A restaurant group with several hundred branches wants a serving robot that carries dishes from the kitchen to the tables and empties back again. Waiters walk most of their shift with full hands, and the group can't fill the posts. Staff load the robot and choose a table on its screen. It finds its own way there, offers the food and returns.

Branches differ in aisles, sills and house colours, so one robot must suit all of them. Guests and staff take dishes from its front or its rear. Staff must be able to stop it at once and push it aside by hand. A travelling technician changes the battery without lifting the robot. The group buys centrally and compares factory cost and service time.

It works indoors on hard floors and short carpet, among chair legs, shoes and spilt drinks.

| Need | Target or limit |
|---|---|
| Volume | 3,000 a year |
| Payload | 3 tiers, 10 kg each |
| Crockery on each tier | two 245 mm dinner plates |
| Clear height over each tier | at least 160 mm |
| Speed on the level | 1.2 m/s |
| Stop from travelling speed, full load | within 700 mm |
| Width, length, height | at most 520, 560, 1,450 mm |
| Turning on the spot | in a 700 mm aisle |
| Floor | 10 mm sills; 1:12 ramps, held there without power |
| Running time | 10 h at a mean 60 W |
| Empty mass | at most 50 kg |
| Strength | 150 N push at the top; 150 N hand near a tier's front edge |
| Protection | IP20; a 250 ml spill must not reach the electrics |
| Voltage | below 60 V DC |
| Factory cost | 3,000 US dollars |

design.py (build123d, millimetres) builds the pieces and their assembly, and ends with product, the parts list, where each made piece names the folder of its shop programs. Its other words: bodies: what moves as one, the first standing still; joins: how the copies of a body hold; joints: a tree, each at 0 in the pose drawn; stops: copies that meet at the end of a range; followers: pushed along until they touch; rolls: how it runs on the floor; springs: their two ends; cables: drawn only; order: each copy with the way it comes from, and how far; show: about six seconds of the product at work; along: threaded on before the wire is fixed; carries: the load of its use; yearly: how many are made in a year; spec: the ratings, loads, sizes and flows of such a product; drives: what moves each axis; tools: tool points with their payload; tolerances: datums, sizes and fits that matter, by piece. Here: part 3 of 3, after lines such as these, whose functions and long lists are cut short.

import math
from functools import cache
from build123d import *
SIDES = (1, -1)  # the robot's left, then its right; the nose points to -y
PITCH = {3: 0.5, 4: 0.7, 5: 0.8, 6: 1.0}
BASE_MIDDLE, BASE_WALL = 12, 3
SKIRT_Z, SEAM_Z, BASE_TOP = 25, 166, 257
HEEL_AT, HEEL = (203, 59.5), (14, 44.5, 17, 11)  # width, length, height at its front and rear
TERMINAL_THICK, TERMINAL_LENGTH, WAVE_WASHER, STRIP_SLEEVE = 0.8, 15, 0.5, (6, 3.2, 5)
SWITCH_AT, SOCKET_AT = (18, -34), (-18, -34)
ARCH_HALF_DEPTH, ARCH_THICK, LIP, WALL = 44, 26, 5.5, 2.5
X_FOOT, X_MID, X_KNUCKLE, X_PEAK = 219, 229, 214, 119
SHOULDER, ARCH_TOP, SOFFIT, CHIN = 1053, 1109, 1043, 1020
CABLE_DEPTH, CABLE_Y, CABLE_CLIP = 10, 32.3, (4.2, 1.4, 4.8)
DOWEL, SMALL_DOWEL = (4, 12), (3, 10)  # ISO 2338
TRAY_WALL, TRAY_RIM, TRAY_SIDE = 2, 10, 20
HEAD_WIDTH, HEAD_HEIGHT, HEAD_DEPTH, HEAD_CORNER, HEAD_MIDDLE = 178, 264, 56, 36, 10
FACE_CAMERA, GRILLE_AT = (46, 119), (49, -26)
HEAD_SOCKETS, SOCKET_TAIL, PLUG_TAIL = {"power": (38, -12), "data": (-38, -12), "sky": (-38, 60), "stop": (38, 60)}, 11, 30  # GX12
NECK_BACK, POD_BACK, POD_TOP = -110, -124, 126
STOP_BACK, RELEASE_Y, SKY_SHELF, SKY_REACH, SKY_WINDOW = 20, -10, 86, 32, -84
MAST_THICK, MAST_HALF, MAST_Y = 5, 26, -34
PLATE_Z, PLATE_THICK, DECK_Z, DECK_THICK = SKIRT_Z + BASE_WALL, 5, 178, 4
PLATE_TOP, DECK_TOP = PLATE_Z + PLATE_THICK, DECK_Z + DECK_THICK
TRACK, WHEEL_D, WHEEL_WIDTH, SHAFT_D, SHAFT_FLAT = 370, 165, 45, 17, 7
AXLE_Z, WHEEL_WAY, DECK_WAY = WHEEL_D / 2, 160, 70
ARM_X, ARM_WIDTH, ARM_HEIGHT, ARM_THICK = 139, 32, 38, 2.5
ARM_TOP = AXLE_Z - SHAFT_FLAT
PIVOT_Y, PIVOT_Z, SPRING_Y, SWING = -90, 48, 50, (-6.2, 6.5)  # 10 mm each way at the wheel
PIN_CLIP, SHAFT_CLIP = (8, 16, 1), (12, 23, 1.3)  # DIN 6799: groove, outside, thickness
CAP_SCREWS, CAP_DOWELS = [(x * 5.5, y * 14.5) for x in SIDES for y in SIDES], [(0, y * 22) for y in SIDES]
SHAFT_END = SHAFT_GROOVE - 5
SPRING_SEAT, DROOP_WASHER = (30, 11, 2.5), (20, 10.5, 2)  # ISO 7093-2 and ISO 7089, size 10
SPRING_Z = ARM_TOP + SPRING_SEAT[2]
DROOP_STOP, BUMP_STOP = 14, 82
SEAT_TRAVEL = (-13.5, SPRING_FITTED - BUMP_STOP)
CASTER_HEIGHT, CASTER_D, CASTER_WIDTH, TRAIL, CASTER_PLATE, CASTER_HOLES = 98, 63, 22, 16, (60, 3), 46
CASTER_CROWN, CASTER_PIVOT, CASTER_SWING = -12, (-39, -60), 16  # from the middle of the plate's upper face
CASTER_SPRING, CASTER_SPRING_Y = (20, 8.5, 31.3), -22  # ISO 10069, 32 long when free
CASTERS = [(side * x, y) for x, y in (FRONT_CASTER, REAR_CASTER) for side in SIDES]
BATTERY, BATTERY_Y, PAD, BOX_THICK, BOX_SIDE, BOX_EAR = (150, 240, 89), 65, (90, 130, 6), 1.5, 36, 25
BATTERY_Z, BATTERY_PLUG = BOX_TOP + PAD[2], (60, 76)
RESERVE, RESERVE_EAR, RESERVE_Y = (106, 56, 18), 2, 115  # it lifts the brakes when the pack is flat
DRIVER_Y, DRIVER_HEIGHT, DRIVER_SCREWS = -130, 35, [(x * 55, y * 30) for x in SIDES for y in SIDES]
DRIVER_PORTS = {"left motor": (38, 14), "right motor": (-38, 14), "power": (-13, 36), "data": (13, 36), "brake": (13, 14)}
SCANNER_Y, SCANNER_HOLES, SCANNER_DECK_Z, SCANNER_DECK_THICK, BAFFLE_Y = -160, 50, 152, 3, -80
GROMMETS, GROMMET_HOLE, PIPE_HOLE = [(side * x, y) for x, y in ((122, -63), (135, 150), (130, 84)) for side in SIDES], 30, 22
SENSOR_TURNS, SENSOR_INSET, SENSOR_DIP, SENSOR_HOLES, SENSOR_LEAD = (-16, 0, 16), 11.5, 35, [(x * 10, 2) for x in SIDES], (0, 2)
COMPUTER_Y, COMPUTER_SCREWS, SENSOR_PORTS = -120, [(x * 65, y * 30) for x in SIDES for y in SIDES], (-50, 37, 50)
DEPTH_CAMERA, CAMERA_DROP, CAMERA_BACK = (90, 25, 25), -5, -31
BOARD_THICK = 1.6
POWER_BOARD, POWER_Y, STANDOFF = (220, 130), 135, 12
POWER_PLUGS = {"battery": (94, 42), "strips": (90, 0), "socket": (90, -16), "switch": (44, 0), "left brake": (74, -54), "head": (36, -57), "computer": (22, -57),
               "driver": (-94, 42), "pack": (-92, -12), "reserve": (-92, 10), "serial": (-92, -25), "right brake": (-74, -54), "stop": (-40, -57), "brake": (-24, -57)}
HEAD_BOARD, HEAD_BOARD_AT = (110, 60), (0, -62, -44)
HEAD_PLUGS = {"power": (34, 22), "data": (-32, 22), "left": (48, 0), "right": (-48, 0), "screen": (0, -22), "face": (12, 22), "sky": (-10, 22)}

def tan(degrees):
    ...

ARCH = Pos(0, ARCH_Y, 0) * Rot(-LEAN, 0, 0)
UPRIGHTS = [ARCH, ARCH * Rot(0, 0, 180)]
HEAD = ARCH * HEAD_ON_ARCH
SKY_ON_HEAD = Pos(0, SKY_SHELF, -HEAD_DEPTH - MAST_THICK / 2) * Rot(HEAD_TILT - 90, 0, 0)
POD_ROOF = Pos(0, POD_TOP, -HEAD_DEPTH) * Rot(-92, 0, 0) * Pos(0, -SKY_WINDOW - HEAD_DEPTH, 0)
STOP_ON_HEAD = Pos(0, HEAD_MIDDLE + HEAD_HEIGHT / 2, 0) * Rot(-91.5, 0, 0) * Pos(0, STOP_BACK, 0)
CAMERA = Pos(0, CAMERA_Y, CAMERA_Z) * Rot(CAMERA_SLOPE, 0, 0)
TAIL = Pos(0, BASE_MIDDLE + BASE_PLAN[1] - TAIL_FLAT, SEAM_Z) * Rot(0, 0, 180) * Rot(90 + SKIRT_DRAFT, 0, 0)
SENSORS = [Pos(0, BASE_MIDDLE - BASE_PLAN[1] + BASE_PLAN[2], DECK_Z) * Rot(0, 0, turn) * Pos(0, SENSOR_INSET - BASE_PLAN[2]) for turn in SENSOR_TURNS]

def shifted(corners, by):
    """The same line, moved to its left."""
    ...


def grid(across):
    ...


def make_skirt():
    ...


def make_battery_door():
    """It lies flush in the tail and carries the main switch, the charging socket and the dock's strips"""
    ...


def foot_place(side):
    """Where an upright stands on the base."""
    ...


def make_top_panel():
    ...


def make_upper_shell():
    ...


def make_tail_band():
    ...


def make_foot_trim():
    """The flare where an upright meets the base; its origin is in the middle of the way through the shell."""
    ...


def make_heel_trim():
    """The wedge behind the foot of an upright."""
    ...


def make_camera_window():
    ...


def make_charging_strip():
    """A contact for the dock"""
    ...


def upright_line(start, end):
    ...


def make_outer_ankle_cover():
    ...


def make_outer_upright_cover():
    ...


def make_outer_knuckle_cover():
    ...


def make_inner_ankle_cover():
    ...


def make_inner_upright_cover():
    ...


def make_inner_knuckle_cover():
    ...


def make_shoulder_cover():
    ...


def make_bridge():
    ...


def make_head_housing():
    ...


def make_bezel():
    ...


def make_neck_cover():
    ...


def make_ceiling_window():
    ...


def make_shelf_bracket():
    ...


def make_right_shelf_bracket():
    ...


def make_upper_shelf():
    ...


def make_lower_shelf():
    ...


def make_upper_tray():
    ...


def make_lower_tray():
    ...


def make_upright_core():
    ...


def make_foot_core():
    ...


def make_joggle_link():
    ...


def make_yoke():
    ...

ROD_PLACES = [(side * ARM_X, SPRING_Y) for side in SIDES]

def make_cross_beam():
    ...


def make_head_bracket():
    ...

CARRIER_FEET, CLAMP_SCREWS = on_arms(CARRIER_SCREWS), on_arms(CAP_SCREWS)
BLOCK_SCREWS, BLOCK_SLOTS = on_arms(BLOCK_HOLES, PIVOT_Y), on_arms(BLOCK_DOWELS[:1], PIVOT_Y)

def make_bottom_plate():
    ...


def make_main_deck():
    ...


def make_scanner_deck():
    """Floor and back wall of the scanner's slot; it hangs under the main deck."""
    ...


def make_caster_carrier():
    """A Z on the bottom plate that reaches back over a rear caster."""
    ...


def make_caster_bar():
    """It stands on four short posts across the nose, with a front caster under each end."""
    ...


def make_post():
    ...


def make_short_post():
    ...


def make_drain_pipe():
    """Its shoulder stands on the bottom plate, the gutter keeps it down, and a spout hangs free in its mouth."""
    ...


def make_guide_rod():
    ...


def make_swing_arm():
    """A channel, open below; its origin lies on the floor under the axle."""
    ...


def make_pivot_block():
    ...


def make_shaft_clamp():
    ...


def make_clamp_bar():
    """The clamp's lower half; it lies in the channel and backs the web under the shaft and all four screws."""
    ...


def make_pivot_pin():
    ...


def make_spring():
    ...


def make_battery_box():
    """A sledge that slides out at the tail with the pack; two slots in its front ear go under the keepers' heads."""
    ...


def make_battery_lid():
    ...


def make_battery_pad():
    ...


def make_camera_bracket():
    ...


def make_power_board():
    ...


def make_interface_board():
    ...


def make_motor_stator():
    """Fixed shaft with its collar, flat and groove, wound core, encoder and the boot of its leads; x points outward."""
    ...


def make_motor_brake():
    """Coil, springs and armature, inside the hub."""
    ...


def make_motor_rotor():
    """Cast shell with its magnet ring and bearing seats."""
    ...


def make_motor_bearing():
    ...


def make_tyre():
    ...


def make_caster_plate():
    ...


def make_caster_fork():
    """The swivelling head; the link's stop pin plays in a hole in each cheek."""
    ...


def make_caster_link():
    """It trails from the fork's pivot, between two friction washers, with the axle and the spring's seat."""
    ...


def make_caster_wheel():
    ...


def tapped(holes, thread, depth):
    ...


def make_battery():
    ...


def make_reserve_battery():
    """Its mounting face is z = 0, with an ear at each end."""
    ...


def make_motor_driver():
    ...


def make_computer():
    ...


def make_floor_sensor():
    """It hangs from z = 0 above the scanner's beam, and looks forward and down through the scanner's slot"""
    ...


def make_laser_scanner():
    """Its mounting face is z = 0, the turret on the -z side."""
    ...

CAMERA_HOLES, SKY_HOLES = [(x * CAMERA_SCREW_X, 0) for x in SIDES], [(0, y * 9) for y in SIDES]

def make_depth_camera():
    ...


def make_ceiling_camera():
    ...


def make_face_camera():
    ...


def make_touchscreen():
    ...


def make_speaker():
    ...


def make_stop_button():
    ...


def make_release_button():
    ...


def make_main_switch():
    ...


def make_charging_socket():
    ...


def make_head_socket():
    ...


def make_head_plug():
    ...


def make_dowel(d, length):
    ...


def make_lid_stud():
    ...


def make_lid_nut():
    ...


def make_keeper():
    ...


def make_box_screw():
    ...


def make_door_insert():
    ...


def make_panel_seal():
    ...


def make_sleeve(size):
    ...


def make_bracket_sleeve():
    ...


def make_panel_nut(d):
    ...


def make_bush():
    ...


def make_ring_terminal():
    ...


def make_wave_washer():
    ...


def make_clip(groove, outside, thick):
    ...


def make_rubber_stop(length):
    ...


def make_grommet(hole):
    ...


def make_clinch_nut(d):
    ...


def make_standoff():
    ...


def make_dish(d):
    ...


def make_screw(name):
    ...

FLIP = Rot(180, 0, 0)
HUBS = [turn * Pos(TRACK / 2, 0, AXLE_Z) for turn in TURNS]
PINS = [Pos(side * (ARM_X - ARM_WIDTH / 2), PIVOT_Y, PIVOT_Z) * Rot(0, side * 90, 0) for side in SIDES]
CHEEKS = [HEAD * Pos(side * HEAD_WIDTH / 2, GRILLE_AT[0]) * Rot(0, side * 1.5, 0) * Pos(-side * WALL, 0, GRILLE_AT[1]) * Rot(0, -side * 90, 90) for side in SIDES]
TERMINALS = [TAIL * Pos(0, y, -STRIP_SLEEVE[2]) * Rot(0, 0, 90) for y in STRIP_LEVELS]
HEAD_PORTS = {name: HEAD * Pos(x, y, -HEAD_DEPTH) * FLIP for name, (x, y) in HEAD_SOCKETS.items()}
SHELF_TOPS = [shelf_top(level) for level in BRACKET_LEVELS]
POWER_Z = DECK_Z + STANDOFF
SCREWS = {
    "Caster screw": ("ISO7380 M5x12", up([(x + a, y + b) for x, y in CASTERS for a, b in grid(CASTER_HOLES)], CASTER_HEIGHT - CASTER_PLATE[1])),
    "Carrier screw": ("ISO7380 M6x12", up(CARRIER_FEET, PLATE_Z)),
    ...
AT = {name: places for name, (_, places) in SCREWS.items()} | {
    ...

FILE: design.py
    "Dinner plate": [Pos(x, y, SHELF_TOPS[k] + TRAY_WALL) for k, x, y in ((0, -80, -112), (0, 78, 112), (1, 96, -108), (2, 96, -104))],
    "Side plate": [Pos(x, y, SHELF_TOPS[k] + TRAY_WALL) for k, x, y in ((1, -66, 113), (2, -78, 100))],
}


def screws(name):
    size, places = SCREWS[name]
    return [at * make_screw(size) for at in places]


if __name__ == "__main__":
    assembly = Compound(children=[
        Pos(0, 0, PLATE_Z) * make_bottom_plate(),  # Bottom plate-1
        *[at * make_caster_carrier() for at in AT["Caster carrier"]],  # Caster carrier
        *[at * make_short_post() for at in AT["Short post"]],  # Short post
        Pos(0, 0, CASTER_HEIGHT) * make_caster_bar(),  # Caster bar-1
        *[at * make_caster_plate() for at in AT["Caster plate"]],  # Caster plate
        *[at * make_caster_fork() for at in AT["Caster plate"]],  # Caster fork
        *[at * make_caster_link() for at in AT["Caster plate"]],  # Caster link
        *[at * make_sleeve(CASTER_SPRING) for at in AT["Caster spring"]],  # Caster spring
        *[at * make_caster_wheel() for at in AT["Caster wheel"]],  # Caster wheel
        *[at * make_pivot_block() for at in AT["Pivot block"]],  # Pivot block
        *[at * make_dowel(*DOWEL) for at in AT["Block dowel"]],  # Block dowel
        *[at * make_bush() for at in AT["Bush"]],  # Bush
        *[at * make_pivot_pin() for at in PINS],  # Pivot pin
        *[at * make_clip(*PIN_CLIP) for at in AT["Clip"]],  # Clip
        *[at * make_swing_arm() for at in AT["Swing arm"]],  # Swing arm
        *[at * make_shaft_clamp() for at in AT["Shaft clamp"]],  # Shaft clamp
        *[at * make_clamp_bar() for at in AT["Clamp bar"]],  # Clamp bar
        *[at * make_clip(*SHAFT_CLIP) for at in AT["Shaft clip"]],  # Shaft clip
        *[at * make_dowel(*SMALL_DOWEL) for at in AT["Clamp dowel"]],  # Clamp dowel

        *[at * make_motor_stator() for at in HUBS],  # Motor stator
        *[at * make_motor_brake() for at in HUBS],  # Motor brake
        *[at * make_motor_bearing() for at in AT["Motor bearing"]],  # Motor bearing
        *[at * make_motor_rotor() for at in HUBS],  # Motor rotor
        *[at * make_tyre() for at in HUBS],  # Tyre
        *[at * make_guide_rod() for at in AT["Guide rod"]],  # Guide rod
        *[at * make_rubber_stop(DROOP_STOP) for at in AT["Droop stop"]],  # Droop stop
        *[at * make_rubber_stop(BUMP_STOP) for at in AT["Bump stop"]],  # Bump stop
        *[at * make_sleeve(DROOP_WASHER) for at in AT["Droop washer"]],  # Droop washer
        *[at * make_sleeve(SPRING_SEAT) for at in AT["Spring seat"]],  # Spring seat
        *[at * make_spring() for at in AT["Spring"]],  # Spring
        *[at * make_post() for at in AT["Post"]],  # Post
        Pos(0, BATTERY_Y, PLATE_TOP) * make_battery_box(),  # Battery box-1
        *[at * make_battery_pad() for at in AT["Battery pad"]],  # Battery pad
        Pos(0, BATTERY_Y, BATTERY_Z) * make_battery(),  # Battery-1
        Location() * make_battery_lid(),  # Battery lid-1
        *[at * make_lid_stud() for at in AT["Lid stud"]],  # Lid stud
        *[at * make_lid_nut() for at in AT["Lid nut"]],  # Lid nut
        *[at * make_keeper() for at in AT["Keeper"]],  # Keeper
        *[at * make_box_screw() for at in AT["Box screw"]],  # Box screw
        Pos(0, DRIVER_Y, PLATE_TOP) * make_motor_driver(),  # Motor driver-1
        Pos(0, 0, DECK_Z) * make_main_deck(),  # Main deck-1
        Location() * make_scanner_deck(),  # Scanner deck-1
        *[at * make_clinch_nut(5) for at in AT["Beam nut"]],  # Beam nut
        *[at * make_clinch_nut(4) for at in AT["Shell nut"]],  # Shell nut
        *[at * make_clinch_nut(4) for at in AT["Lip nut"]],  # Lip nut
        *[at * make_clinch_nut(4) for at in AT["Reserve nut"]],  # Reserve nut
        *[at * make_standoff() for at in AT["Standoff"]],  # Standoff
        *[at * make_grommet(GROMMET_HOLE) for at in AT["Grommet"]],  # Grommet
        Pos(0, SCANNER_Y, SCANNER_DECK_Z) * FLIP * make_laser_scanner(),  # Laser scanner-1
        *[at * make_floor_sensor() for at in SENSORS],  # Floor sensor
        Pos(0, COMPUTER_Y, DECK_TOP) * make_computer(),  # Computer-1
        Pos(0, RESERVE_Y, DECK_Z) * FLIP * make_reserve_battery(),  # Reserve battery-1
        Pos(0, POWER_Y, POWER_Z) * make_power_board(),  # Power board-1
        Location() * make_camera_bracket(),  # Camera bracket-1
        CAMERA * Pos(0, CAMERA_DROP, CAMERA_BACK) * make_depth_camera(),  # Depth camera-1
        Location() * make_cross_beam(),  # Cross beam-1
        Location() * make_skirt(),  # Skirt-1
        *[at * make_door_insert() for at in AT["Door insert"]],  # Door insert
        Location() * make_battery_door(),  # Battery door-1
        *[at * make_charging_strip() for at in AT["Charging strip"]],  # Charging strip
        *[at * make_sleeve(STRIP_SLEEVE) for at in TERMINALS],  # Strip sleeve
        *[at * make_ring_terminal() for at in AT["Ring terminal"]],  # Ring terminal
        *[at * make_wave_washer() for at in AT["Wave washer"]],  # Wave washer
        TAIL * Pos(SWITCH_AT) * make_main_switch(),  # Main switch-1
        TAIL * Pos(SOCKET_AT) * make_charging_socket(),  # Charging socket-1
        TAIL * Pos(*SOCKET_AT, -BASE_WALL) * FLIP * make_panel_nut(12),  # Socket nut-1
        Location() * make_upper_shell(),  # Upper shell-1
        Location() * make_top_panel(),  # Top panel-1
        Location() * make_panel_seal(),  # Panel seal-1
        *[at * make_drain_pipe() for at in AT["Drain pipe"]],  # Drain pipe
        *[at * make_grommet(PIPE_HOLE) for at in AT["Pipe grommet"]],  # Pipe grommet
        CAMERA * Pos(0, -2, -BASE_WALL) * FLIP * make_camera_window(),  # Camera window-1
        Location() * make_tail_band(),  # Tail band-1
        *[at * make_foot_core() for at in AT["Foot core"]],  # Foot core
        *[at * make_joggle_link() for at in UPRIGHTS],  # Joggle link
        *[at * make_upright_core() for at in AT["Upright core"]],  # Upright core
        *[at * make_dowel(*DOWEL) for at in AT["Stop pin"]],  # Stop pin
        ARCH * make_yoke(),  # Yoke-1
        *[Pos(*foot_place(side), BASE_TOP) * Rot(0, 0, -side * 90) * make_foot_trim() for side in SIDES],  # Foot trim
        *[Pos(side * HEEL_AT[0], HEEL_AT[1], BASE_TOP) * make_heel_trim() for side in SIDES],  # Heel trim
        *[at * make_inner_ankle_cover() for at in UPRIGHTS],  # Inner ankle cover
        *[at * make_outer_ankle_cover() for at in UPRIGHTS],  # Outer ankle cover
        *[at * make_inner_upright_cover() for at in UPRIGHTS],  # Inner upright cover
        *[at * make_bracket_sleeve() for at in AT["Bracket sleeve"]],  # Bracket sleeve
        *[at * make_outer_upright_cover() for at in UPRIGHTS],  # Outer upright cover
        *[at * make_inner_knuckle_cover() for at in UPRIGHTS],  # Inner knuckle cover
        *[at * make_outer_knuckle_cover() for at in UPRIGHTS],  # Outer knuckle cover
        ARCH * make_bridge(),  # Bridge-1
        ARCH * make_shoulder_cover(),  # Shoulder cover-1
        ARCH * make_head_bracket(),  # Head bracket-1
        HEAD * make_head_housing(),  # Head housing-1
        HEAD * make_bezel(),  # Bezel-1
        HEAD * Pos(0, 0, -WALL - 6) * make_touchscreen(),  # Touchscreen-1
        HEAD * Pos(*FACE_CAMERA, -WALL - 5) * make_face_camera(),  # Face camera-1
        *[at * make_speaker() for at in CHEEKS],  # Speaker
        HEAD * Pos(HEAD_BOARD_AT) * make_interface_board(),  # Interface board-1
        HEAD_PORTS["power"] * make_head_socket(),  # Power socket-1
        HEAD_PORTS["data"] * make_head_socket(),  # Data socket-1
        HEAD_PORTS["sky"] * make_head_socket(),  # Camera socket-1
        HEAD_PORTS["stop"] * make_head_socket(),  # Stop socket-1
        *[at * make_panel_nut(12) for at in AT["Head nut"]],  # Head nut
        HEAD_PORTS["power"] * make_head_plug(),  # Power plug-1
        HEAD_PORTS["data"] * make_head_plug(),  # Data plug-1
        HEAD_PORTS["sky"] * make_head_plug(),  # Camera plug-1
        HEAD_PORTS["stop"] * make_head_plug(),  # Stop plug-1
        HEAD * make_neck_cover(),  # Neck cover-1
        HEAD * SKY_ON_HEAD * Pos(0, SKY_REACH, MAST_THICK / 2) * make_ceiling_camera(),  # Ceiling camera-1
        HEAD * POD_ROOF * Pos(0, 0, -WALL) * FLIP * make_ceiling_window(),  # Ceiling window-1
        HEAD * STOP_ON_HEAD * make_stop_button(),  # Stop button-1
        HEAD * Pos(0, RELEASE_Y, NECK_BACK) * FLIP * make_release_button(),  # Release button-1
        *[at * make_panel_nut(16) for at in AT["Button nut"]],  # Button nut
        *[at * make_shelf_bracket() for at in AT["Shelf bracket"]],  # Shelf bracket
        *[at * make_right_shelf_bracket() for at in AT["Right shelf bracket"]],  # Right shelf bracket
        *[at * make_clinch_nut(4) for at in AT["Shelf nut"]],  # Shelf nut
        Pos(0, 0, SHELF_TOPS[0]) * make_lower_shelf(),  # Lower shelf-1
        *[Pos(0, 0, z) * make_upper_shelf() for z in SHELF_TOPS[1:]],  # Upper shelf
        Pos(0, 0, SHELF_TOPS[0]) * make_lower_tray(),  # Lower tray-1
        *[Pos(0, 0, z) * make_upper_tray() for z in SHELF_TOPS[1:]],  # Upper tray
        *[at * make_dish(245) for at in AT["Dinner plate"]],  # Dinner plate
        *[at * make_dish(225) for at in AT["Side plate"]],  # Side plate
        *screws("Caster screw"),  # Caster screw
        *screws("Carrier screw"),  # Carrier screw
        *screws("Block screw"),  # Block screw
        *screws("Clamp screw"),  # Clamp screw
        *screws("Post screw"),  # Post screw
        *screws("Rod screw"),  # Rod screw
        *screws("Short post screw"),  # Short post screw
        *screws("Bar screw"),  # Bar screw
        *screws("Door screw"),  # Door screw
        *screws("Sensor screw"),  # Sensor screw
        *screws("Driver screw"),  # Driver screw
        *screws("Skirt screw"),  # Skirt screw
        *screws("Strip screw"),  # Strip screw
        *screws("Terminal screw"),  # Terminal screw
        *screws("Lip screw"),  # Lip screw
        *screws("Reserve screw"),  # Reserve screw
        *screws("Scanner screw"),  # Scanner screw
        *screws("Computer screw"),  # Computer screw
        *screws("Standoff screw"),  # Standoff screw
        *screws("Camera screw"),  # Camera screw
        *screws("Camera foot screw"),  # Camera foot screw
        *screws("Beam screw"),  # Beam screw
        *screws("Foot screw"),  # Foot screw
        *screws("Shell screw"),  # Shell screw
        *screws("Band screw"),  # Band screw
        *screws("Lower link screw"),  # Lower link screw
        *screws("Upper link screw"),  # Upper link screw
        *screws("Yoke screw"),  # Yoke screw
        *screws("Cover screw"),  # Cover screw
        *screws("Knuckle screw"),  # Knuckle screw
        *screws("Ankle screw"),  # Ankle screw
        *screws("Anchor screw"),  # Anchor screw
        *screws("Bridge screw"),  # Bridge screw
        *screws("Shoulder screw"),  # Shoulder screw
        *screws("Head bracket screw"),  # Head bracket screw
        *screws("Head screw"),  # Head screw
        *screws("Neck screw"),  # Neck screw
        *screws("Bezel screw"),  # Bezel screw
        *screws("Interface screw"),  # Interface screw
        *screws("Pod screw"),  # Pod screw
        *screws("Bracket screw"),  # Bracket screw
        *screws("Shelf screw"),  # Shelf screw
    ])


# ---------------------------------------------------------------- the product

UP, DOWN, FRONT, REAR = [0, 0, 1], [0, 0, -1], [0, -1, 0], [0, 1, 0]
HANDS = ("left", "right")
CORNERS = ("front left", "front right", "rear left", "rear right")
WHITE, GREY, BLACK, BLACK_COAT = "#e9e7e6 plastic", "#3a3b3e plastic", "#17181a plastic", "#17181a paint"
HUB_MOTOR = "6.5 inch brushless servo hub motor 24 V 160 W, 8 N m, 200 rpm, with 1400-line encoder, spring-applied brake 4 N m 5 W and TPU tyre"
CASTER = "shock-absorbing plate swivel castor 63 mm, 80 kg, ball race, polyurethane wheel and spring, friction-damped, 65 N preload, 31 N/mm over 15 mm"
BRACKETS, POLES = ("Shelf bracket", "Right shelf bracket"), {"Power": 2, "Data": 5, "Camera": 4, "Stop": 6}
PIN_SEATS = ("Foot core", "Joggle link", "Upright core")
SHEET_ALUMINIUM, EXTRUDED = "aluminium 5052-H32", "aluminium 6063-T6"

MADE = {
    ("ABS", GREY): ["Skirt", "Battery door", "Upper shell", "Top panel", "Foot trim", "Heel trim", "Inner ankle cover", "Inner upright cover", "Inner knuckle cover", "Bridge"],
    ("ABS", WHITE): ["Tail band", "Neck cover"],
    ("ABS", "#2b3158 plastic"): ["Outer ankle cover", "Outer upright cover", "Outer knuckle cover", "Shoulder cover"],  # white mouldings under a blue film
    ("PC-ABS", "#626164 plastic"): ["Head housing"],
    ("PC-ABS", BLACK): ["Bezel"],
    ("PP", "#222326 plastic"): ["Lower tray", "Upper tray"],
    ("acrylic", BLACK): ["Camera window", "Ceiling window"],  # a black grade that passes infrared
    ("mild steel S235", "zinc steel"): ["Caster carrier", "Yoke"],
    ("structural steel S355", "zinc steel"): ["Bottom plate", "Swing arm", "Clamp bar", "Joggle link", "Head bracket"],
    ("galvanised steel DX51D", "zinc steel"): ["Battery box", "Battery lid", "Camera bracket"],
    ("steel DC01", BLACK_COAT): BRACKETS,
    ("free-cutting steel 11SMnPb30", "zinc steel"): ["Post", "Short post", "Guide rod", "Pivot pin"],
    ("spring steel", "steel"): ["Spring"],
    (SHEET_ALUMINIUM, BLACK_COAT): ["Main deck", "Scanner deck", "Lower shelf", "Upper shelf"],
    (EXTRUDED, "aluminium"): ["Cross beam", "Foot core", "Upright core", "Pivot block", "Shaft clamp", "Caster bar", "Drain pipe"],
    ("foam", "black foam"): ["Battery pad"],
    ("brass C260", "nickel"): ["Charging strip"],
    ("FR4", "green plastic"): ["Power board", "Interface board"],
}


def thread(male, d, pitch, start, end):
    return {"male": male, "d": d, "pitch": pitch, "from": [0, 0, start], "to": [0, 0, end]}


def unit(name, grams, finish=BLACK, **more):
    return {"bought": name, "grams": grams, "finish": finish, **more}


BOUGHT = {
    "Motor stator": unit(HUB_MOTOR, 1450, "steel", material="steel"),
    "Motor brake": unit(HUB_MOTOR, 240, "steel", material="steel"),
    "Motor bearing": unit(HUB_MOTOR, 40, "steel", material="steel"),
    "Motor rotor": unit(HUB_MOTOR, 1000, "aluminium", material="aluminium"),
    "Tyre": unit(HUB_MOTOR, 390, "black rubber", material="TPU"),
    "Caster plate": unit(CASTER, 145, "zinc steel", material="steel"),
    "Caster fork": unit(CASTER, 135, "zinc steel", material="steel"),
    "Caster link": unit(CASTER, 70, "zinc steel", material="steel"),
    "Caster spring": unit(CASTER, 10, "#c8501c plastic", material="TPU"),
    "Caster wheel": unit(CASTER, 75, "grey plastic", material="PA6"),
    "Bush": unit("flanged plain bush 10 x 12 x 10", 1, "#c9b877 plastic", material="acetal (POM)"),
    "Droop stop": unit(f"polyurethane buffer sleeve 16 x 9.7 x {DROOP_STOP}, 90 Shore A", 2, "black rubber", material="TPU"),
    "Bump stop": unit(f"polyurethane buffer sleeve 16 x 9.7 x {BUMP_STOP}, 90 Shore A", 13, "black rubber", material="TPU"),
    "Droop washer": {"bought": "ISO7089 M10"},
    "Spring seat": unit("large plain washer ISO 7093-2, 11 x 30 x 2.5", 12, "zinc steel", material="steel"),
    "Pipe grommet": unit("open grommet for a 22 mm hole in 4 mm plate, bore 18", 2, "black rubber", material="rubber"),
    "Grommet": unit("open grommet for a 30 mm hole in 4 mm plate", 2, "black rubber", material="rubber"),
    "Battery": unit("lithium-ion battery pack 7S10P 25.2 V 32 Ah, 20 A, with protection board, thermistor and SMBus gauge", 5000, "#1f5fbf plastic"),
    "Reserve battery": unit("lithium-ion battery pack 7S1P 25.2 V 0.8 Ah, 1 A, with protection board, in a case with two ears", 180, "#1f5fbf plastic"),
    "Motor driver": unit("two-channel servo driver for hub motors, 24 V, 18 A peak a channel, CAN, quick-stop input", 420, "black paint"),
    "Computer": unit("fanless navigation computer 12 V 12 W with inertial unit, CAN, USB and Wi-Fi", 380, "aluminium", material="aluminium"),
    "Laser scanner": unit("2D laser scanner 5 V 2 W, USB", 190, threads=tapped(grid(SCANNER_HOLES), 3, 8)),
    "Floor sensor": unit("time-of-flight range sensor, 8 x 8 zones over 60 x 60 degrees, 5 V 0.5 W, USB", 5, threads=tapped(SENSOR_HOLES, 3, -6)),
    "Depth camera": unit("stereo depth camera 5 V 2 W, USB", 75, "aluminium", threads=tapped(CAMERA_HOLES, 3, 7)),
    "Ceiling camera": unit("infrared marker camera 5 V 1 W, USB", 20, threads=tapped(SKY_HOLES, 3, 7)),
    "Face camera": unit("camera module 5 V 0.5 W, USB", 3, "#30384a plastic"),
    "Touchscreen": unit("9 inch USB touch display module 5 V 4 W", 310, "#0a3cf0 plastic"),
    "Speaker": unit("oval loudspeaker 70 x 41, 8 ohm 2 W, with adhesive gasket", 35),
    "Stop button": unit("emergency stop switch 16 mm, latching, two break contacts, 30 V 1 A", 22, "#c8201c plastic", threads=[thread(True, 16, 1, 0, -12)]),
    "Release button": unit("momentary push switch 16 mm, flush, one make contact, 30 V 2 A", 14, "nickel", threads=[thread(True, 16, 1, 0, -12)]),
    "Button nut": unit("panel nut M16 x 1", 2, "zinc steel", threads=[thread(False, 16, 1, 0, 3)]),
    "Main switch": unit("round snap-in rocker switch 20 mm, 30 V 6 A", 8),
    "Charging socket": unit("panel DC socket 5.5 x 2.5, 30 V 5 A", 8, "nickel", threads=[thread(True, 12, 1, 0, -10)]),
    **{name: unit("panel nut M12 x 1", 2, "zinc steel", threads=[thread(False, 12, 1, 0, 3)]) for name in ("Socket nut", "Head nut")},
    **{f"{name} socket": unit(f"GX12 panel socket, {poles} poles, keyed, 5 A", 6, "nickel", threads=[thread(True, 12, 1, 0, -8), thread(True, 12, 1, 2, 7)]) for name, poles in POLES.items()},
    **{f"{name} plug": unit(f"GX12 cable plug, {poles} poles, keyed, with coupling ring", 9, "nickel", threads=[thread(False, 12, 1, 3, 7)]) for name, poles in POLES.items()},
    "Keeper": unit("flat-headed shoulder screw M4, shoulder 6 x 2", 4, "zinc steel", material="steel", threads=[thread(True, 4, PITCH[4], 0, -5)]),
    "Box screw": unit("knurled thumb screw DIN 464 M4 x 8", 8, "zinc steel", material="steel", threads=[thread(True, 4, PITCH[4], 0, -8)]),
    "Strip sleeve": unit("brass spacer 6 x 3.2 x 5", 1, "nickel", material="brass"),
    "Bracket sleeve": unit("self-clinching steel spacer 10 x 5.3 x 2.7, knurled shank for a 7 mm hole", 1.5, "zinc steel", material="steel"),
    "Panel seal": unit("self-adhesive closed-cell EPDM foam tape 3 x 1.5", 1, "black foam", material="foam"),
    "Dinner plate": unit("china plate 245 mm", 480, "white plastic", material="porcelain", prop=True),
    "Side plate": unit("china plate 225 mm", 400, "white plastic", material="porcelain", prop=True),
    "Ring terminal": unit("crimp ring terminal M3, 1 mm2", 1, "tin", material="copper"),
    "Wave washer": {"bought": "DIN137 M3"},
    "Shelf nut": {"bought": "CLINCH M4"},
    "Clip": {"bought": "DIN6799 8"},
    "Shaft clip": {"bought": "DIN6799 12"},
    "Beam nut": {"bought": "CLINCH M5"},
    "Shell nut": {"bought": "CLINCH M4"},
    "Lip nut": {"bought": "CLINCH M4"},
    "Reserve nut": {"bought": "CLINCH M4"},
    "Lid stud": {"bought": "STUD M4x10"},
    "Lid nut": {"bought": "ISO10511 M4"},
    "Door insert": {"bought": "INSERT M3x4"},
    **{name: {"bought": f"ISO2338 {d}x{length}"} for name, (d, length) in (("Block dowel", DOWEL), ("Stop pin", DOWEL), ("Clamp dowel", SMALL_DOWEL))},
    "Standoff": {"bought": f"STANDOFF M3x{STANDOFF}"},
    **{name: {"bought": size} for name, (size, _) in SCREWS.items()},
}


def every(name, half=None):
    """All copies of a piece, or their first (0) or second (1) half."""
    names = [f"{name}-{k + 1}" for k in range(len(AT.get(name, SIDES)))]
    return names if half is None else names[half * len(names) // 2:][:len(names) // 2]


def way(frame, direction=UP):
    return list((frame * Pos(*direction)).position - frame.position)


def put(copies, source=UP, travel=40):
    return {"put": [copies] if isinstance(copies, str) else copies, "from": source, "travel": travel}


def drive(name, half=None):
    """Screws, nuts and dowels go in along their own axes."""
    copies = every(name, half)
    return put(copies, way(AT[name][int(copies[0].rpartition("-")[2]) - 1]), 25)


def group(name, first, *steps):
    return {"group": name, "steps": [{"put": [first]}, *steps]}


def caster_steps(n):
    return [put([f"Caster {part}-{n}" for part in ("plate", "fork", "link", "spring", "wheel")], DOWN), put(every("Caster screw")[4 * n - 4:4 * n], DOWN, 25)]


def bracket_sleeves(k, level):
    return every("Bracket sleeve", k)[2 * level:2 * level + 2]


def bracket_nuts(k, level):
    first = 4 * level + 2 * k
    return every("Shelf nut")[first:first + 2]


def wheel_steps(k):
    n, out, back = k + 1, [SIDES[k], 0, 0], [-SIDES[k], 0, 0]
    return [
        group(f"pivot {n}", f"Pivot block-{n}", put(f"Bush-{2 * k + 1}", [1, 0, 0]), put(f"Bush-{2 * k + 2}", [-1, 0, 0]), drive("Block dowel", k)),
        group(f"clamp {n}", f"Shaft clamp-{n}", drive("Clamp dowel", k)),
        group(f"drive {n}", f"Swing arm-{n}", put([f"Motor stator-{n}", f"Motor brake-{n}", f"Motor rotor-{n}", f"Tyre-{n}", *every("Motor bearing", k)]),
              put(f"Shaft clip-{n}"), put(f"@clamp {n}"), put(f"Clamp bar-{n}", DOWN), drive("Clamp screw", k),
              put(f"@pivot {n}", DOWN), put(f"Pivot pin-{n}", back, 45), put(f"Clip-{n}", way(AT["Clip"][k], (-1, 0, 0)), 25)),
        put(f"@drive {n}", UP, 190),
    ]


def core_groups(k):
    return [group(f"{seat.lower()} {k + 1}", f"{seat}-{k + 1}", put(pin, [-SIDES[k], 0, 0])) for seat, pin in zip(PIN_SEATS, every("Stop pin", k))]


def cover_steps(k):
    n, out, back = k + 1, [SIDES[k], 0, 0], [-SIDES[k], 0, 0]
    return [
        {"put": [f"Inner ankle cover-{n}"], "path": [[3 * v for v in back], [22 * v for v in way(ARCH)], [40 * v for v in back]]},
        drive("Ankle screw", k), put(f"Foot trim-{n}", back), put(f"Inner upright cover-{n}", back), drive("Anchor screw", k),
        put(f"Inner knuckle cover-{n}", back), drive("Knuckle screw", k),
        *(put(f"Outer {part} cover-{n}", out) for part in ("ankle", "upright", "knuckle")), drive("Cover screw", k), put(f"Heel trim-{n}", way(ARCH)),
        *(step for level, bracket in enumerate(every(BRACKETS[k]))
          for step in (group(f"bracket {n}.{level}", bracket, put(bracket_nuts(k, level), DOWN), put(bracket_sleeves(k, level), out)), put(f"@bracket {n}.{level}", back))),
        put(every("Bracket screw", k), back, 90),
    ]


ORDER = [
    {"put": ["Bottom plate-1"]},
    *(step for n in (1, 2) for step in (group(f"carrier {n}", f"Caster carrier-{n}", *caster_steps(n + 2)), put(f"@carrier {n}", UP, 80))), drive("Carrier screw"),
    put(every("Guide rod")), drive("Rod screw", 0), put(every("Droop stop"), UP, 150), put(every("Droop washer"), UP, 150),
    *wheel_steps(0), *wheel_steps(1), drive("Block screw"),
    put(every("Spring seat"), UP, 110), put(every("Bump stop"), UP, 100), put(every("Spring"), UP, 110),
    put("Motor driver-1", UP, 80), drive("Driver screw"), drive("Keeper"),
    put(every("Short post")), drive("Short post screw"),
    group("front casters", "Caster bar-1", *caster_steps(1), *caster_steps(2)), put("@front casters", UP, 110), drive("Bar screw"),
    put(every("Post")), drive("Post screw", 0),
    group("scanner", "Scanner deck-1", drive("Lip nut"), put("Laser scanner-1", DOWN), drive("Scanner screw")),
    group("depth camera", "Camera bracket-1", put("Depth camera-1", way(CAMERA)), drive("Camera screw")),
    group("deck", "Main deck-1", drive("Beam nut"), drive("Shell nut"), drive("Reserve nut"), put(every("Standoff"), DOWN), put(every("Grommet") + every("Pipe grommet")),
          put(every("Floor sensor"), DOWN), drive("Sensor screw"), put("Reserve battery-1", DOWN), drive("Reserve screw"),
          put("@depth camera"), drive("Camera foot screw"), put("@scanner", DOWN), drive("Lip screw"),
          put("Computer-1"), drive("Computer screw")),
    put("@deck", UP, 80), drive("Post screw", 1), put(every("Drain pipe"), UP, 170), put("Power board-1"), drive("Standoff screw"),
    put("Cross beam-1", UP, 80), drive("Beam screw"), drive("Rod screw", 1),
    *core_groups(0), put("@foot core 1", [1, 0, 0]), drive("Foot screw", 0), *core_groups(1), put("@foot core 2", [-1, 0, 0]), drive("Foot screw", 1),
    group("skirt", "Skirt-1", drive("Door insert")), put("@skirt", DOWN, 180), drive("Skirt screw"),
    group("shell", "Upper shell-1", {"put": ["Camera window-1"], "path": [[3 * v for v in way(CAMERA, DOWN)], [0, 0, -100]]},
          put("Tail band-1", UP, 100), drive("Band screw"), put("Panel seal-1")),
    {"put": ["@shell"], "path": [[0, 0, 60], [200 * v for v in way(ARCH)]]},
    put("@joggle link 1", way(ARCH), 150), drive("Lower link screw", 0), put("@joggle link 2", way(ARCH), 150), drive("Lower link screw", 1),
    put("@upright core 1", way(ARCH), 150), drive("Upper link screw", 0), put("@upright core 2", way(ARCH), 150), drive("Upper link screw", 1),
    group("shoulders", "Yoke-1", put("Bridge-1", way(ARCH, DOWN), 320), drive("Bridge screw")),
    put("@shoulders", way(ARCH), 120), drive("Yoke screw", 0), drive("Yoke screw", 1),
    put("Shoulder cover-1", way(ARCH), 110), drive("Shoulder screw"),
    *cover_steps(0), *cover_steps(1),
    group("mast", "Head bracket-1", put("Ceiling camera-1"), drive("Pod screw")),
    put("@mast", way(ARCH), 80), drive("Head bracket screw"),
    group("face", "Bezel-1", put("Touchscreen-1", way(HEAD, DOWN)), put("Face camera-1", way(HEAD, DOWN))),
    group("head", "Head housing-1", *(put(f"Speaker-{k + 1}", way(at), 15) for k, at in enumerate(CHEEKS)),
          put([f"{name} socket-1" for name in POLES], way(HEAD, DOWN)), drive("Head nut"),
          put("Stop button-1", way(HEAD * STOP_ON_HEAD)), {"put": ["Button nut-2"], "path": [[32 * v for v in way(HEAD * STOP_ON_HEAD, DOWN)], [60 * v for v in way(HEAD)]]},
          put("Interface board-1", way(HEAD), 60), drive("Interface screw"), put("@face", way(HEAD)), drive("Bezel screw")),
    put("@head", way(HEAD)), drive("Head screw"), put([f"{name} plug-1" for name in POLES], way(HEAD, DOWN)),
    group("neck", "Neck cover-1", put("Ceiling window-1", way(HEAD * POD_ROOF, DOWN), 10),
          put("Release button-1", way(HEAD, DOWN)), put("Button nut-1", way(HEAD))),
    put("@neck", way(ARCH, (0, 1, 0)), 90), drive("Neck screw"),
    {"put": ["Top panel-1"], "path": [[0, 0, 15], [0, -480, 0]]}, put(every("Shell screw"), UP, 90),
    group("lid", "Battery lid-1", put("Battery pad-3", DOWN, 110)),
    group("pack", "Battery box-1", put(every("Lid stud"), DOWN), put(["Battery pad-1", "Battery pad-2"]), put("Battery-1"), put("@lid", UP, 110), drive("Lid nut")),
    put("@pack", REAR, 340), {"put": every("Box screw"), "path": [[0, 0, 12], [0, 70, 0]]},
    group("door", "Battery door-1", put(every("Charging strip"), way(TAIL)), drive("Strip screw"),
          put(every("Strip sleeve"), way(TAIL, DOWN)), put(every("Ring terminal"), way(TAIL, DOWN)), drive("Wave washer"), drive("Terminal screw"),
          put("Main switch-1", way(TAIL)), put("Charging socket-1", way(TAIL)), put("Socket nut-1", way(TAIL, DOWN))),
    put("@door", REAR, 60), drive("Door screw"),
    {"put": ["Lower shelf-1", "Upper shelf-1", "Upper shelf-2"], "path": [[0, 0, 5], [0, -480, 0]]}, drive("Shelf screw"),
    {"put": ["Lower tray-1", "Upper tray-1", "Upper tray-2"], "path": [[0, 0, 22], [0, -500, 0]]},
    {"put": ["Dinner plate-1", "Dinner plate-3", "Dinner plate-4"], "path": [[0, 0, 30], [0, -300, 0]]},
    {"put": ["Dinner plate-2", *every("Side plate")], "path": [[0, 0, 20], [0, 300, 0]]},
]


def spot(frame, *point):
    return (frame * Pos(*point)).position


def cable(d, corners, finish="black rubber", starts_on="frame"):
    """Straight runs joined by bends of over three diameters' radius."""
    points = [Vector(c) for c in corners]
    ways = [(b - a).normalized() for a, b in zip(points, points[1:])]
    through = [(points[0], ways[0])]
    for corner, before, after in zip(points[1:], ways, ways[1:]):
        reach = max(3.3 * d * tan(before.get_angle(after) / 2), 2 * d)
        through += [(corner - before * reach, before), (corner + after * reach, after)]
    through.append((points[-1], ways[-1]))
    return {"d": d, "finish": finish, "through": [[starts_on if k < 3 else "frame", list(p), list(w)] for k, (p, w) in enumerate(through)]}


def power_plug(name, rise, aside=0):
    x, y = POWER_PLUGS[name]
    return [(x + aside, POWER_Y + y, POWER_Z + BOARD_THICK), (x + aside, POWER_Y + y, rise)]


def head_plug(name, rise=-24, aside=0):
    x, y = (a + b for a, b in zip(HEAD_PLUGS[name], HEAD_BOARD_AT))
    return [spot(HEAD, x, y + aside, HEAD_BOARD_AT[2] + BOARD_THICK), spot(HEAD, x, y + aside, rise)]


def through_deck(grommet, aside, start, end):
    x, y = (a + b for a, b in zip(GROMMETS[grommet], aside))
    return [(x, y, start), (x, y, end)]


def computer_port(x, row):
    return [(x, COMPUTER_Y + row * 17, PORT_Z), (math.copysign(63, x), COMPUTER_Y + row * 17, PORT_Z)]


def driver_port(name, above=145):
    x, y = DRIVER_PORTS[name]
    return [(x, DRIVER_Y + y, above), (x, DRIVER_Y + y, PLATE_TOP + DRIVER_HEIGHT)]


def to_pack(side, aside, start):
    """Down through a rear grommet and round to a socket behind the door."""
    rear, level = BATTERY_Y + BATTERY[1] / 2 + 5, BATTERY_Z + BATTERY_PLUG[1]
    return [*through_deck(2 if side > 0 else 3, aside, start, level), *((side * x, rear + y, level) for x, y in ((112, 30), (BATTERY_PLUG[0], 30), (BATTERY_PLUG[0], 0)))]


def up_the_arch(side, edge):
    """In the clip on the front (-1) or rear (1) edge of an upright's cores, and over the yoke."""
    line = shifted([*upright_line(242, SHOULDER), (X_PEAK + 12, ARCH_TOP - 8)], CABLE_DEPTH)
    return [spot(ARCH, side * line[0][0], edge * 62, 212), *(spot(ARCH, side * x, edge * CABLE_Y, z) for x, z, _ in line)]


def into_head(name):
    return [spot(ARCH, HEAD_SOCKETS[name][0], -10, 1080), *(spot(HEAD_PORTS[name], 0, 0, PLUG_TAIL + z) for z in (16, 0))]


PORT_Z, RED = DECK_TOP + 18, "red rubber"
CABLES = [
    cable(7, [*power_plug("battery", 232), *to_pack(1, (7, 3), 232)], RED),
    cable(3, [*power_plug("pack", 212), *to_pack(-1, (-5, -5), 212)], "blue rubber"),
    cable(2.5, [*power_plug("reserve", 206), *through_deck(3, (7, -4), 206, 166), (-RESERVE[0] / 2, RESERVE_Y + 23, 166)], RED),
    cable(4, [*power_plug("switch", 224), *through_deck(3, (3, 5), 224, 150), (-18, 186, 150), *(spot(TAIL, *SWITCH_AT, z) for z in (-36, -22))], RED),
    cable(4, [*power_plug("socket", 222), *through_deck(2, (-2, -8), 222, 152), (18, 186, 152), *(spot(TAIL, *SOCKET_AT, z) for z in (-30, -16))]),
    *(cable(2.5, [*power_plug("strips", 210, -2.5 * side), *through_deck(2, (-7 + side, 3 + 3 * side), 210, 135 - 2 * side),
                  *(spot(at, x, TERMINAL_LENGTH + y, -2.1) for x, y in ((135 - 2 * side - at.position.Z, 26 - 3 * side), (0, 26 - 3 * side), (0, 0)))], finish)
      for side, at, finish in zip(SIDES, TERMINALS, ("black rubber", RED))),
    cable(7, [*power_plug("driver", 234), *through_deck(5, (6, 4), 234, 145), *driver_port("power")], RED),
    cable(3, [*power_plug("brake", 234), *through_deck(4, (-3, 7), 234, 153), (60, 0, 153), *driver_port("brake")], "yellow rubber"),
    *(cable(3, [*(spot(hub, SHAFT_END - 4.5, 5 * side, z) for z in (20, 46)), (112 * side, 64, 128), *through_deck(4 + k, (-3 * side, -5), 128, 219), *power_plug(f"{hand} brake", 219)[::-1]],
            starts_on=f"{hand} arm") for k, (side, hand, hub) in enumerate(zip(SIDES, HANDS, HUBS))),
    *(cable(6, [*(spot(hub, SHAFT_END - 4.5, -2 * side, z) for z in (20, 62)), *driver_port(f"{hand} motor")], starts_on=f"{hand} arm") for side, hand, hub in zip(SIDES, HANDS, HUBS)),
    cable(4, [*power_plug("computer", 228), *through_deck(4, (6, -3), 228, 164), (112, 58, 164), *through_deck(0, (5, 0), 164, PORT_Z), *computer_port(127, 0)], RED),
    cable(3, [*power_plug("serial", 210), (-140, 105, 210), *through_deck(5, (-7, -3), 210, 162), (-112, 56, 162), *through_deck(1, (-4, 0), 162, PORT_Z), *computer_port(-126, 0)], "blue rubber"),
    cable(4, [*computer_port(118, 1)[::-1], *through_deck(0, (-4, 0), PORT_Z, 120), *driver_port("data", 120)], "blue rubber"),
    *(cable(2.5, [*(spot(at, *SENSOR_LEAD, z) for z in (0, PORT_Z - DECK_Z)), *((x, COMPUTER_Y - y, PORT_Z) for y in (90, 43))]) for at, x in zip(SENSORS, SENSOR_PORTS)),
    cable(4, [(0, SCANNER_Y + 31, 138), (0, GROMMETS[1][1], 138), *through_deck(1, (4, 0), 138, PORT_Z), *computer_port(-118, 1)]),
    cable(4, [*(spot(CAMERA, x, CAMERA_DROP, CAMERA_BACK + 12) for x in (DEPTH_CAMERA[0] / 2, 85)), *computer_port(85, -1)]),
    cable(4, [*power_plug("head", 220), (70, 62, 220), (170, 62, 220), *up_the_arch(1, 1), *into_head("power")], RED),
    cable(4, [*computer_port(-150, -1)[::-1], *up_the_arch(-1, -1), *into_head("data")], "blue rubber"),
    cable(4, [*power_plug("stop", 220), (-72, 62, 220), (-170, 62, 220), *up_the_arch(-1, 1), spot(ARCH, -30, 22, 1072),
              *(spot(ARCH, 0, MAST_Y + MAST_THICK, z) for z in (1080, 1138)), spot(HEAD, 0, RELEASE_Y, NECK_BACK + 30)], "yellow rubber"),
    cable(2.5, [*(spot(HEAD_PORTS["stop"], 0, 0, PLUG_TAIL + z) for z in (0, 14)), *(spot(HEAD, 0, RELEASE_Y + y, NECK_BACK + 26) for y in (30, 7))], "yellow rubber"),
    cable(2.5, [*(spot(HEAD_PORTS["stop"], 0, 0, z) for z in (-SOCKET_TAIL, -23)), *(spot(HEAD * STOP_ON_HEAD, 0, 0, z) for z in (-42, -30))], "yellow rubber"),
    *(cable(1.4, [*head_plug(hand, -26 - 2 * lead, lead), *(spot(at, 0, 2 * side * lead, z) for z in (32, 14))], finish)
      for side, hand, at in zip(SIDES, HANDS, CHEEKS) for lead, finish in zip(SIDES, ("black rubber", RED))),
    *(cable(d, [*head_plug(name), *(spot(HEAD_PORTS[name], 0, 0, z) for z in (-32, -SOCKET_TAIL))], finish)
      for name, d, finish in (("power", 3, RED), ("data", 3, "blue rubber"), ("sky", 2.5, "black rubber"))),
    # The screen's lead is long enough for the bezel to lie beside the head while it is plugged in
    cable(3, [*head_plug("screen", -31), *(spot(HEAD, *at) for at in ((0, 85, -31), (-22, 85, -19), (-22, -70, -19), (-22, -70, -WALL - 6)))]),
    cable(2.5, [*head_plug("face"), spot(HEAD, *FACE_CAMERA, -24), spot(HEAD, *FACE_CAMERA, -WALL - 5)]),
    cable(2.5, [*(spot(HEAD_PORTS["sky"], 0, 0, PLUG_TAIL + z) for z in (0, 12)), *(spot(HEAD * SKY_ON_HEAD, x, SKY_REACH, 7) for x in (-24, -14))]),
]

DISHES = {"Lower tray-1": ["Dinner plate-1", "Dinner plate-2"], "Upper tray-1": ["Dinner plate-3", "Side plate-1"], "Upper tray-2": ["Dinner plate-4", "Side plate-2"]}

product = {
    "name": "Restaurant serving robot",
    "yearly": 3000,
    "pieces": {name: {"folder": name.lower().replace(" ", "_"), "material": material, "finish": finish} for (material, finish), names in MADE.items() for name in names} | BOUGHT,
    "bodies": {
        "frame": ["Bottom plate-1"],
        # The pin is free to turn in the arm, and the bearings' outer rings turn with the wheel
        **{f"{hand} arm": [f"{name}-{k + 1}" for name in ("Swing arm", "Shaft clamp", "Clamp bar", "Shaft clip", "Motor stator", "Motor brake", "Pivot pin", "Clip")]
           + [copy for name in ("Clamp screw", "Clamp dowel", "Motor bearing") for copy in every(name, k)] for k, hand in enumerate(HANDS)},
        **{f"{hand} seat": [f"Spring seat-{k + 1}", f"Spring-{k + 1}"] for k, hand in enumerate(HANDS)},
        **{f"{hand} wheel": [f"Motor rotor-{k + 1}", f"Tyre-{k + 1}"] for k, hand in enumerate(HANDS)},
        **{f"{corner} fork": [f"Caster fork-{k + 1}"] for k, corner in enumerate(CORNERS)},
        **{f"{corner} link": [f"Caster link-{k + 1}"] for k, corner in enumerate(CORNERS)},
        **{f"{corner} roller": [f"Caster wheel-{k + 1}"] for k, corner in enumerate(CORNERS)},
    },

    "joins": [
        *([copy, "Main deck-1", "press"] for name in ("Beam nut", "Shell nut", "Reserve nut", "Standoff") for copy in every(name)),
        *([copy, "Scanner deck-1", "press"] for copy in every("Lip nut")),
        *([copy, bracket, "press"] for k in (0, 1) for level, bracket in enumerate(every(BRACKETS[k])) for copy in bracket_nuts(k, level) + bracket_sleeves(k, level)),
        *([copy, f"{seat}-{k + 1}", "press"] for k in (0, 1)
          for name, seat in (("Bush", "Pivot block"), ("Block dowel", "Pivot block"), ("Clamp dowel", "Shaft clamp")) for copy in every(name, k)),
        *([copy, f"{seat}-{k + 1}", "press"] for k in (0, 1) for copy, seat in zip(every("Stop pin", k), PIN_SEATS)),
        *([copy, seat, "press"] for name, seat in (("Lid stud", "Battery box-1"), ("Door insert", "Skirt-1")) for copy in every(name)),
        *([f"{name}-{n}", f"Guide rod-{n}", "press"] for name in ("Droop stop", "Bump stop") for n in (1, 2)),
        *([f"Droop washer-{n}", f"Droop stop-{n}", "glue"] for n in (1, 2)),
        ["Battery pad-1", "Battery box-1", "glue"], ["Battery pad-2", "Battery box-1", "glue"], ["Battery pad-3", "Battery lid-1", "glue"],
        ["Main switch-1", "Battery door-1", "snap"],
        ["Tail band-1", "Upper shell-1", "glue"],  # along its two flanks, which the screws don't reach
        ["Camera window-1", "Upper shell-1", "glue"], ["Ceiling window-1", "Neck cover-1", "glue"],
        ["Touchscreen-1", "Bezel-1", "glue"], ["Face camera-1", "Bezel-1", "glue"],
        *([copy, "Upper shell-1", "glue"] for copy in [*every("Foot trim"), *every("Heel trim"), "Panel seal-1"]),
        *([copy, "Head housing-1", "glue"] for copy in every("Speaker")),
        *([tray_copy, tray_copy.replace("tray", "shelf"), "rests"] for tray_copy in DISHES),
        *([dish, tray_copy, "rests"] for tray_copy, dishes in DISHES.items() for dish in dishes),
    ],
    "joints": [
        *({"name": f"{hand} suspension", "type": "hinge", "on": "frame", "moves": f"{hand} arm", "at": [side * ARM_X, PIVOT_Y, PIVOT_Z], "axis": [1, 0, 0], "range": SWING}
          for side, hand in zip(SIDES, HANDS)),
        *({"name": f"{hand} drive", "type": "hinge", "on": f"{hand} arm", "moves": f"{hand} wheel", "at": [side * TRACK / 2, 0, AXLE_Z], "axis": [1, 0, 0]}
          for side, hand in zip(SIDES, HANDS)),
        # A spring's seat also tilts with the arm under it
        *({"name": f"{hand} seat", "type": "slide", "on": "frame", "moves": f"{hand} seat", "at": [x, y, ARM_TOP], "axis": UP, "range": SEAT_TRAVEL}
          for hand, (x, y) in zip(HANDS, ROD_PLACES)),
        *({"name": f"{corner} swivel", "type": "hinge", "on": "frame", "moves": f"{corner} fork", "at": [x, y, CASTER_HEIGHT - 10], "axis": UP}
          for corner, (x, y) in zip(CORNERS, CASTERS)),
        *({"name": f"{corner} suspension", "type": "hinge", "on": f"{corner} fork", "moves": f"{corner} link", "at": list(spot(at, 0, *CASTER_PIVOT)), "axis": [1, 0, 0], "range": [0, CASTER_SWING]}
          for corner, at in zip(CORNERS, AT["Caster plate"])),
        *({"name": f"{corner} caster", "type": "hinge", "on": f"{corner} link", "moves": f"{corner} roller", "at": [x, y + TRAIL, CASTER_D / 2], "axis": [1, 0, 0]}
          for corner, (x, y) in zip(CORNERS, CASTERS)),
    ],
    "followers": [{"joint": f"{hand} seat", "between": [f"Spring seat-{k + 1}", f"Swing arm-{k + 1}"], "toward": -1} for k, hand in enumerate(HANDS)],
    "stops": [
        *({"joint": f"{hand} suspension", "at": SWING[0], "between": [f"Swing arm-{k + 1}", f"Droop washer-{k + 1}"]} for k, hand in enumerate(HANDS)),
        *({"joint": f"{hand} seat", "at": SEAT_TRAVEL[1], "between": [f"Spring seat-{k + 1}", f"Bump stop-{k + 1}"]} for k, hand in enumerate(HANDS)),
        *({"joint": f"{corner} suspension", "at": angle, "between": [f"Caster link-{k + 1}", f"Caster fork-{k + 1}"]} for k, corner in enumerate(CORNERS) for angle in (0, CASTER_SWING)),
    ],
    "springs": [
        *({"copy": f"Spring-{k + 1}", "from": [f"{hand} seat", [*ROD_PLACES[k], SPRING_Z]], "to": ["frame", [*ROD_PLACES[k], DECK_Z]]} for k, hand in enumerate(HANDS)),
        *({"copy": copy, "from": [f"{corner} link", list(at.position)], "to": [f"{corner} fork", list(spot(at, 0, 0, CASTER_SPRING[2]))]}
          for copy, corner, at in zip(every("Caster spring"), CORNERS, AT["Caster spring"])),
    ],
    "drives": [{"joint": f"{hand} drive", "by": [f"Motor stator-{k + 1}", f"Motor rotor-{k + 1}"], "rated": 8, "peak": 15, "speed": 1200, "brake": True}
               for k, hand in enumerate(HANDS)],
    # It also steers, and turns on the spot, by the difference of its wheels' speeds
    "rolls": {"along": FRONT, "wheels": [*([f"{hand} drive", f"Tyre-{k + 1}"] for k, hand in enumerate(HANDS)),
                                         *([f"{corner} caster", f"Caster wheel-{k + 1}"] for k, corner in enumerate(CORNERS))]},
    "tools": [{"on": tray_copy, "at": [0, 0, z + TRAY_WALL], "payload_kg": 10} for tray_copy, z in zip(DISHES, SHELF_TOPS)],
    "carries": [{"on": [tray_copy], "newtons": 100} for tray_copy in DISHES],
    # Battery rail, 25.2 V (19.6 to 29.4), 20 A: pack and 25 A fuse. The pack's XT60 lead and its gauge and thermistor lead unplug behind the door.
    # Drive rail, 25.2 V, 20 A: from the battery rail through a soft-start switch and a 30 A DC relay, both read back, to the motor driver, which holds the motors to the pack's rating.
    # Each hub motor, 18 A peak, with its encoder and Hall sensors: one channel of the driver, by one hybrid lead. The driver keeps to 1.2 m/s, on a ramp to 0.6.
    # Brake rail, 25.2 V, 0.45 A: from the pack through a 1 A fuse of its own, by two cores to each hub's coil. A transistor lifts the brakes while the drive rail is latched on
    # and the monitor asks for it; without current they hold. The release button lifts them for as long as it is held, also with the stop pressed or the main switch off.
    # With the pack flat, the reserve battery feeds them through that button; it is charged from the battery rail through a diode and a current limiter.
    # Stop and release buttons, by six cores in the right upright: one stop contact opens the driver's quick-stop input, which brakes at 1.6 m/s2;
    # the other drops the drive rail and the brakes one second later and latches them, until the button is released and a reset is given on the screen.
    # 12 V rail, 3 A: from the battery rail through a 3 A fuse, the main switch and a converter; feeds the relay, the computer and, by the lead in the left upright, the interface board.
    # 5 V rails: the computer's USB ports feed scanner, depth camera and floor sensors; a 2 A converter on the interface board feeds screen, two cameras and the speakers' amplifiers.
    # Data: CAN from computer to driver; a serial lead from the power board's monitor to the computer; USB and sound from computer to interface board in the right upright.
    # Charging, 29.4 V, 5 A: socket or dock strips, each through an ideal diode and a 7 A fuse into the battery rail; a charger in the socket keeps the drive rail off. There is no fan.
    # Leads end in keyed plugs, no two alike unless they may be swapped, and are tied to the posts; most plugs, the ties, the door's slack and single cores are left out
    "cables": CABLES,
    "order": ORDER,
    "show": [
        {"light": True, "seconds": 0.4},
        {"move": {"roll": 700}, "seconds": 2.6},
        {"move": {"roll": 620, **{f"{corner} swivel": 180 for corner in CORNERS}}, "seconds": 1},
        {"move": {"roll": 0}, "seconds": 1.8},
    ],
    # The screws' holes in the two broached pieces are plain clearance holes, ISO 273 medium
    "tolerances": {name: {"features": [{"at": [*at, z], "size": "H13"} for at in places]}
                   for name, places, z in (("Bottom plate", BLOCK_SCREWS + CARRIER_FEET, PLATE_THICK / 2), ("Swing arm", CAP_SCREWS, ARM_TOP - ARM_THICK / 2))},
    "spec": {"size": [458, 499, 1311], "grams": 45000, "volts": 25.2, "watts": 60, "run_hours": 10, "ip": 20,
             "loads": [{"on": "Head bracket-1", "newtons": 150, "way": [0, 1, 0], "at": list(spot(HEAD, 0, 48, -HEAD_DEPTH))},  # pushed by its head
                       {"on": "Upper shelf-2", "newtons": 150, "way": DOWN, "at": [0, -200, SHELF_TOPS[2]]}]},  # a hand leans on a shelf
}
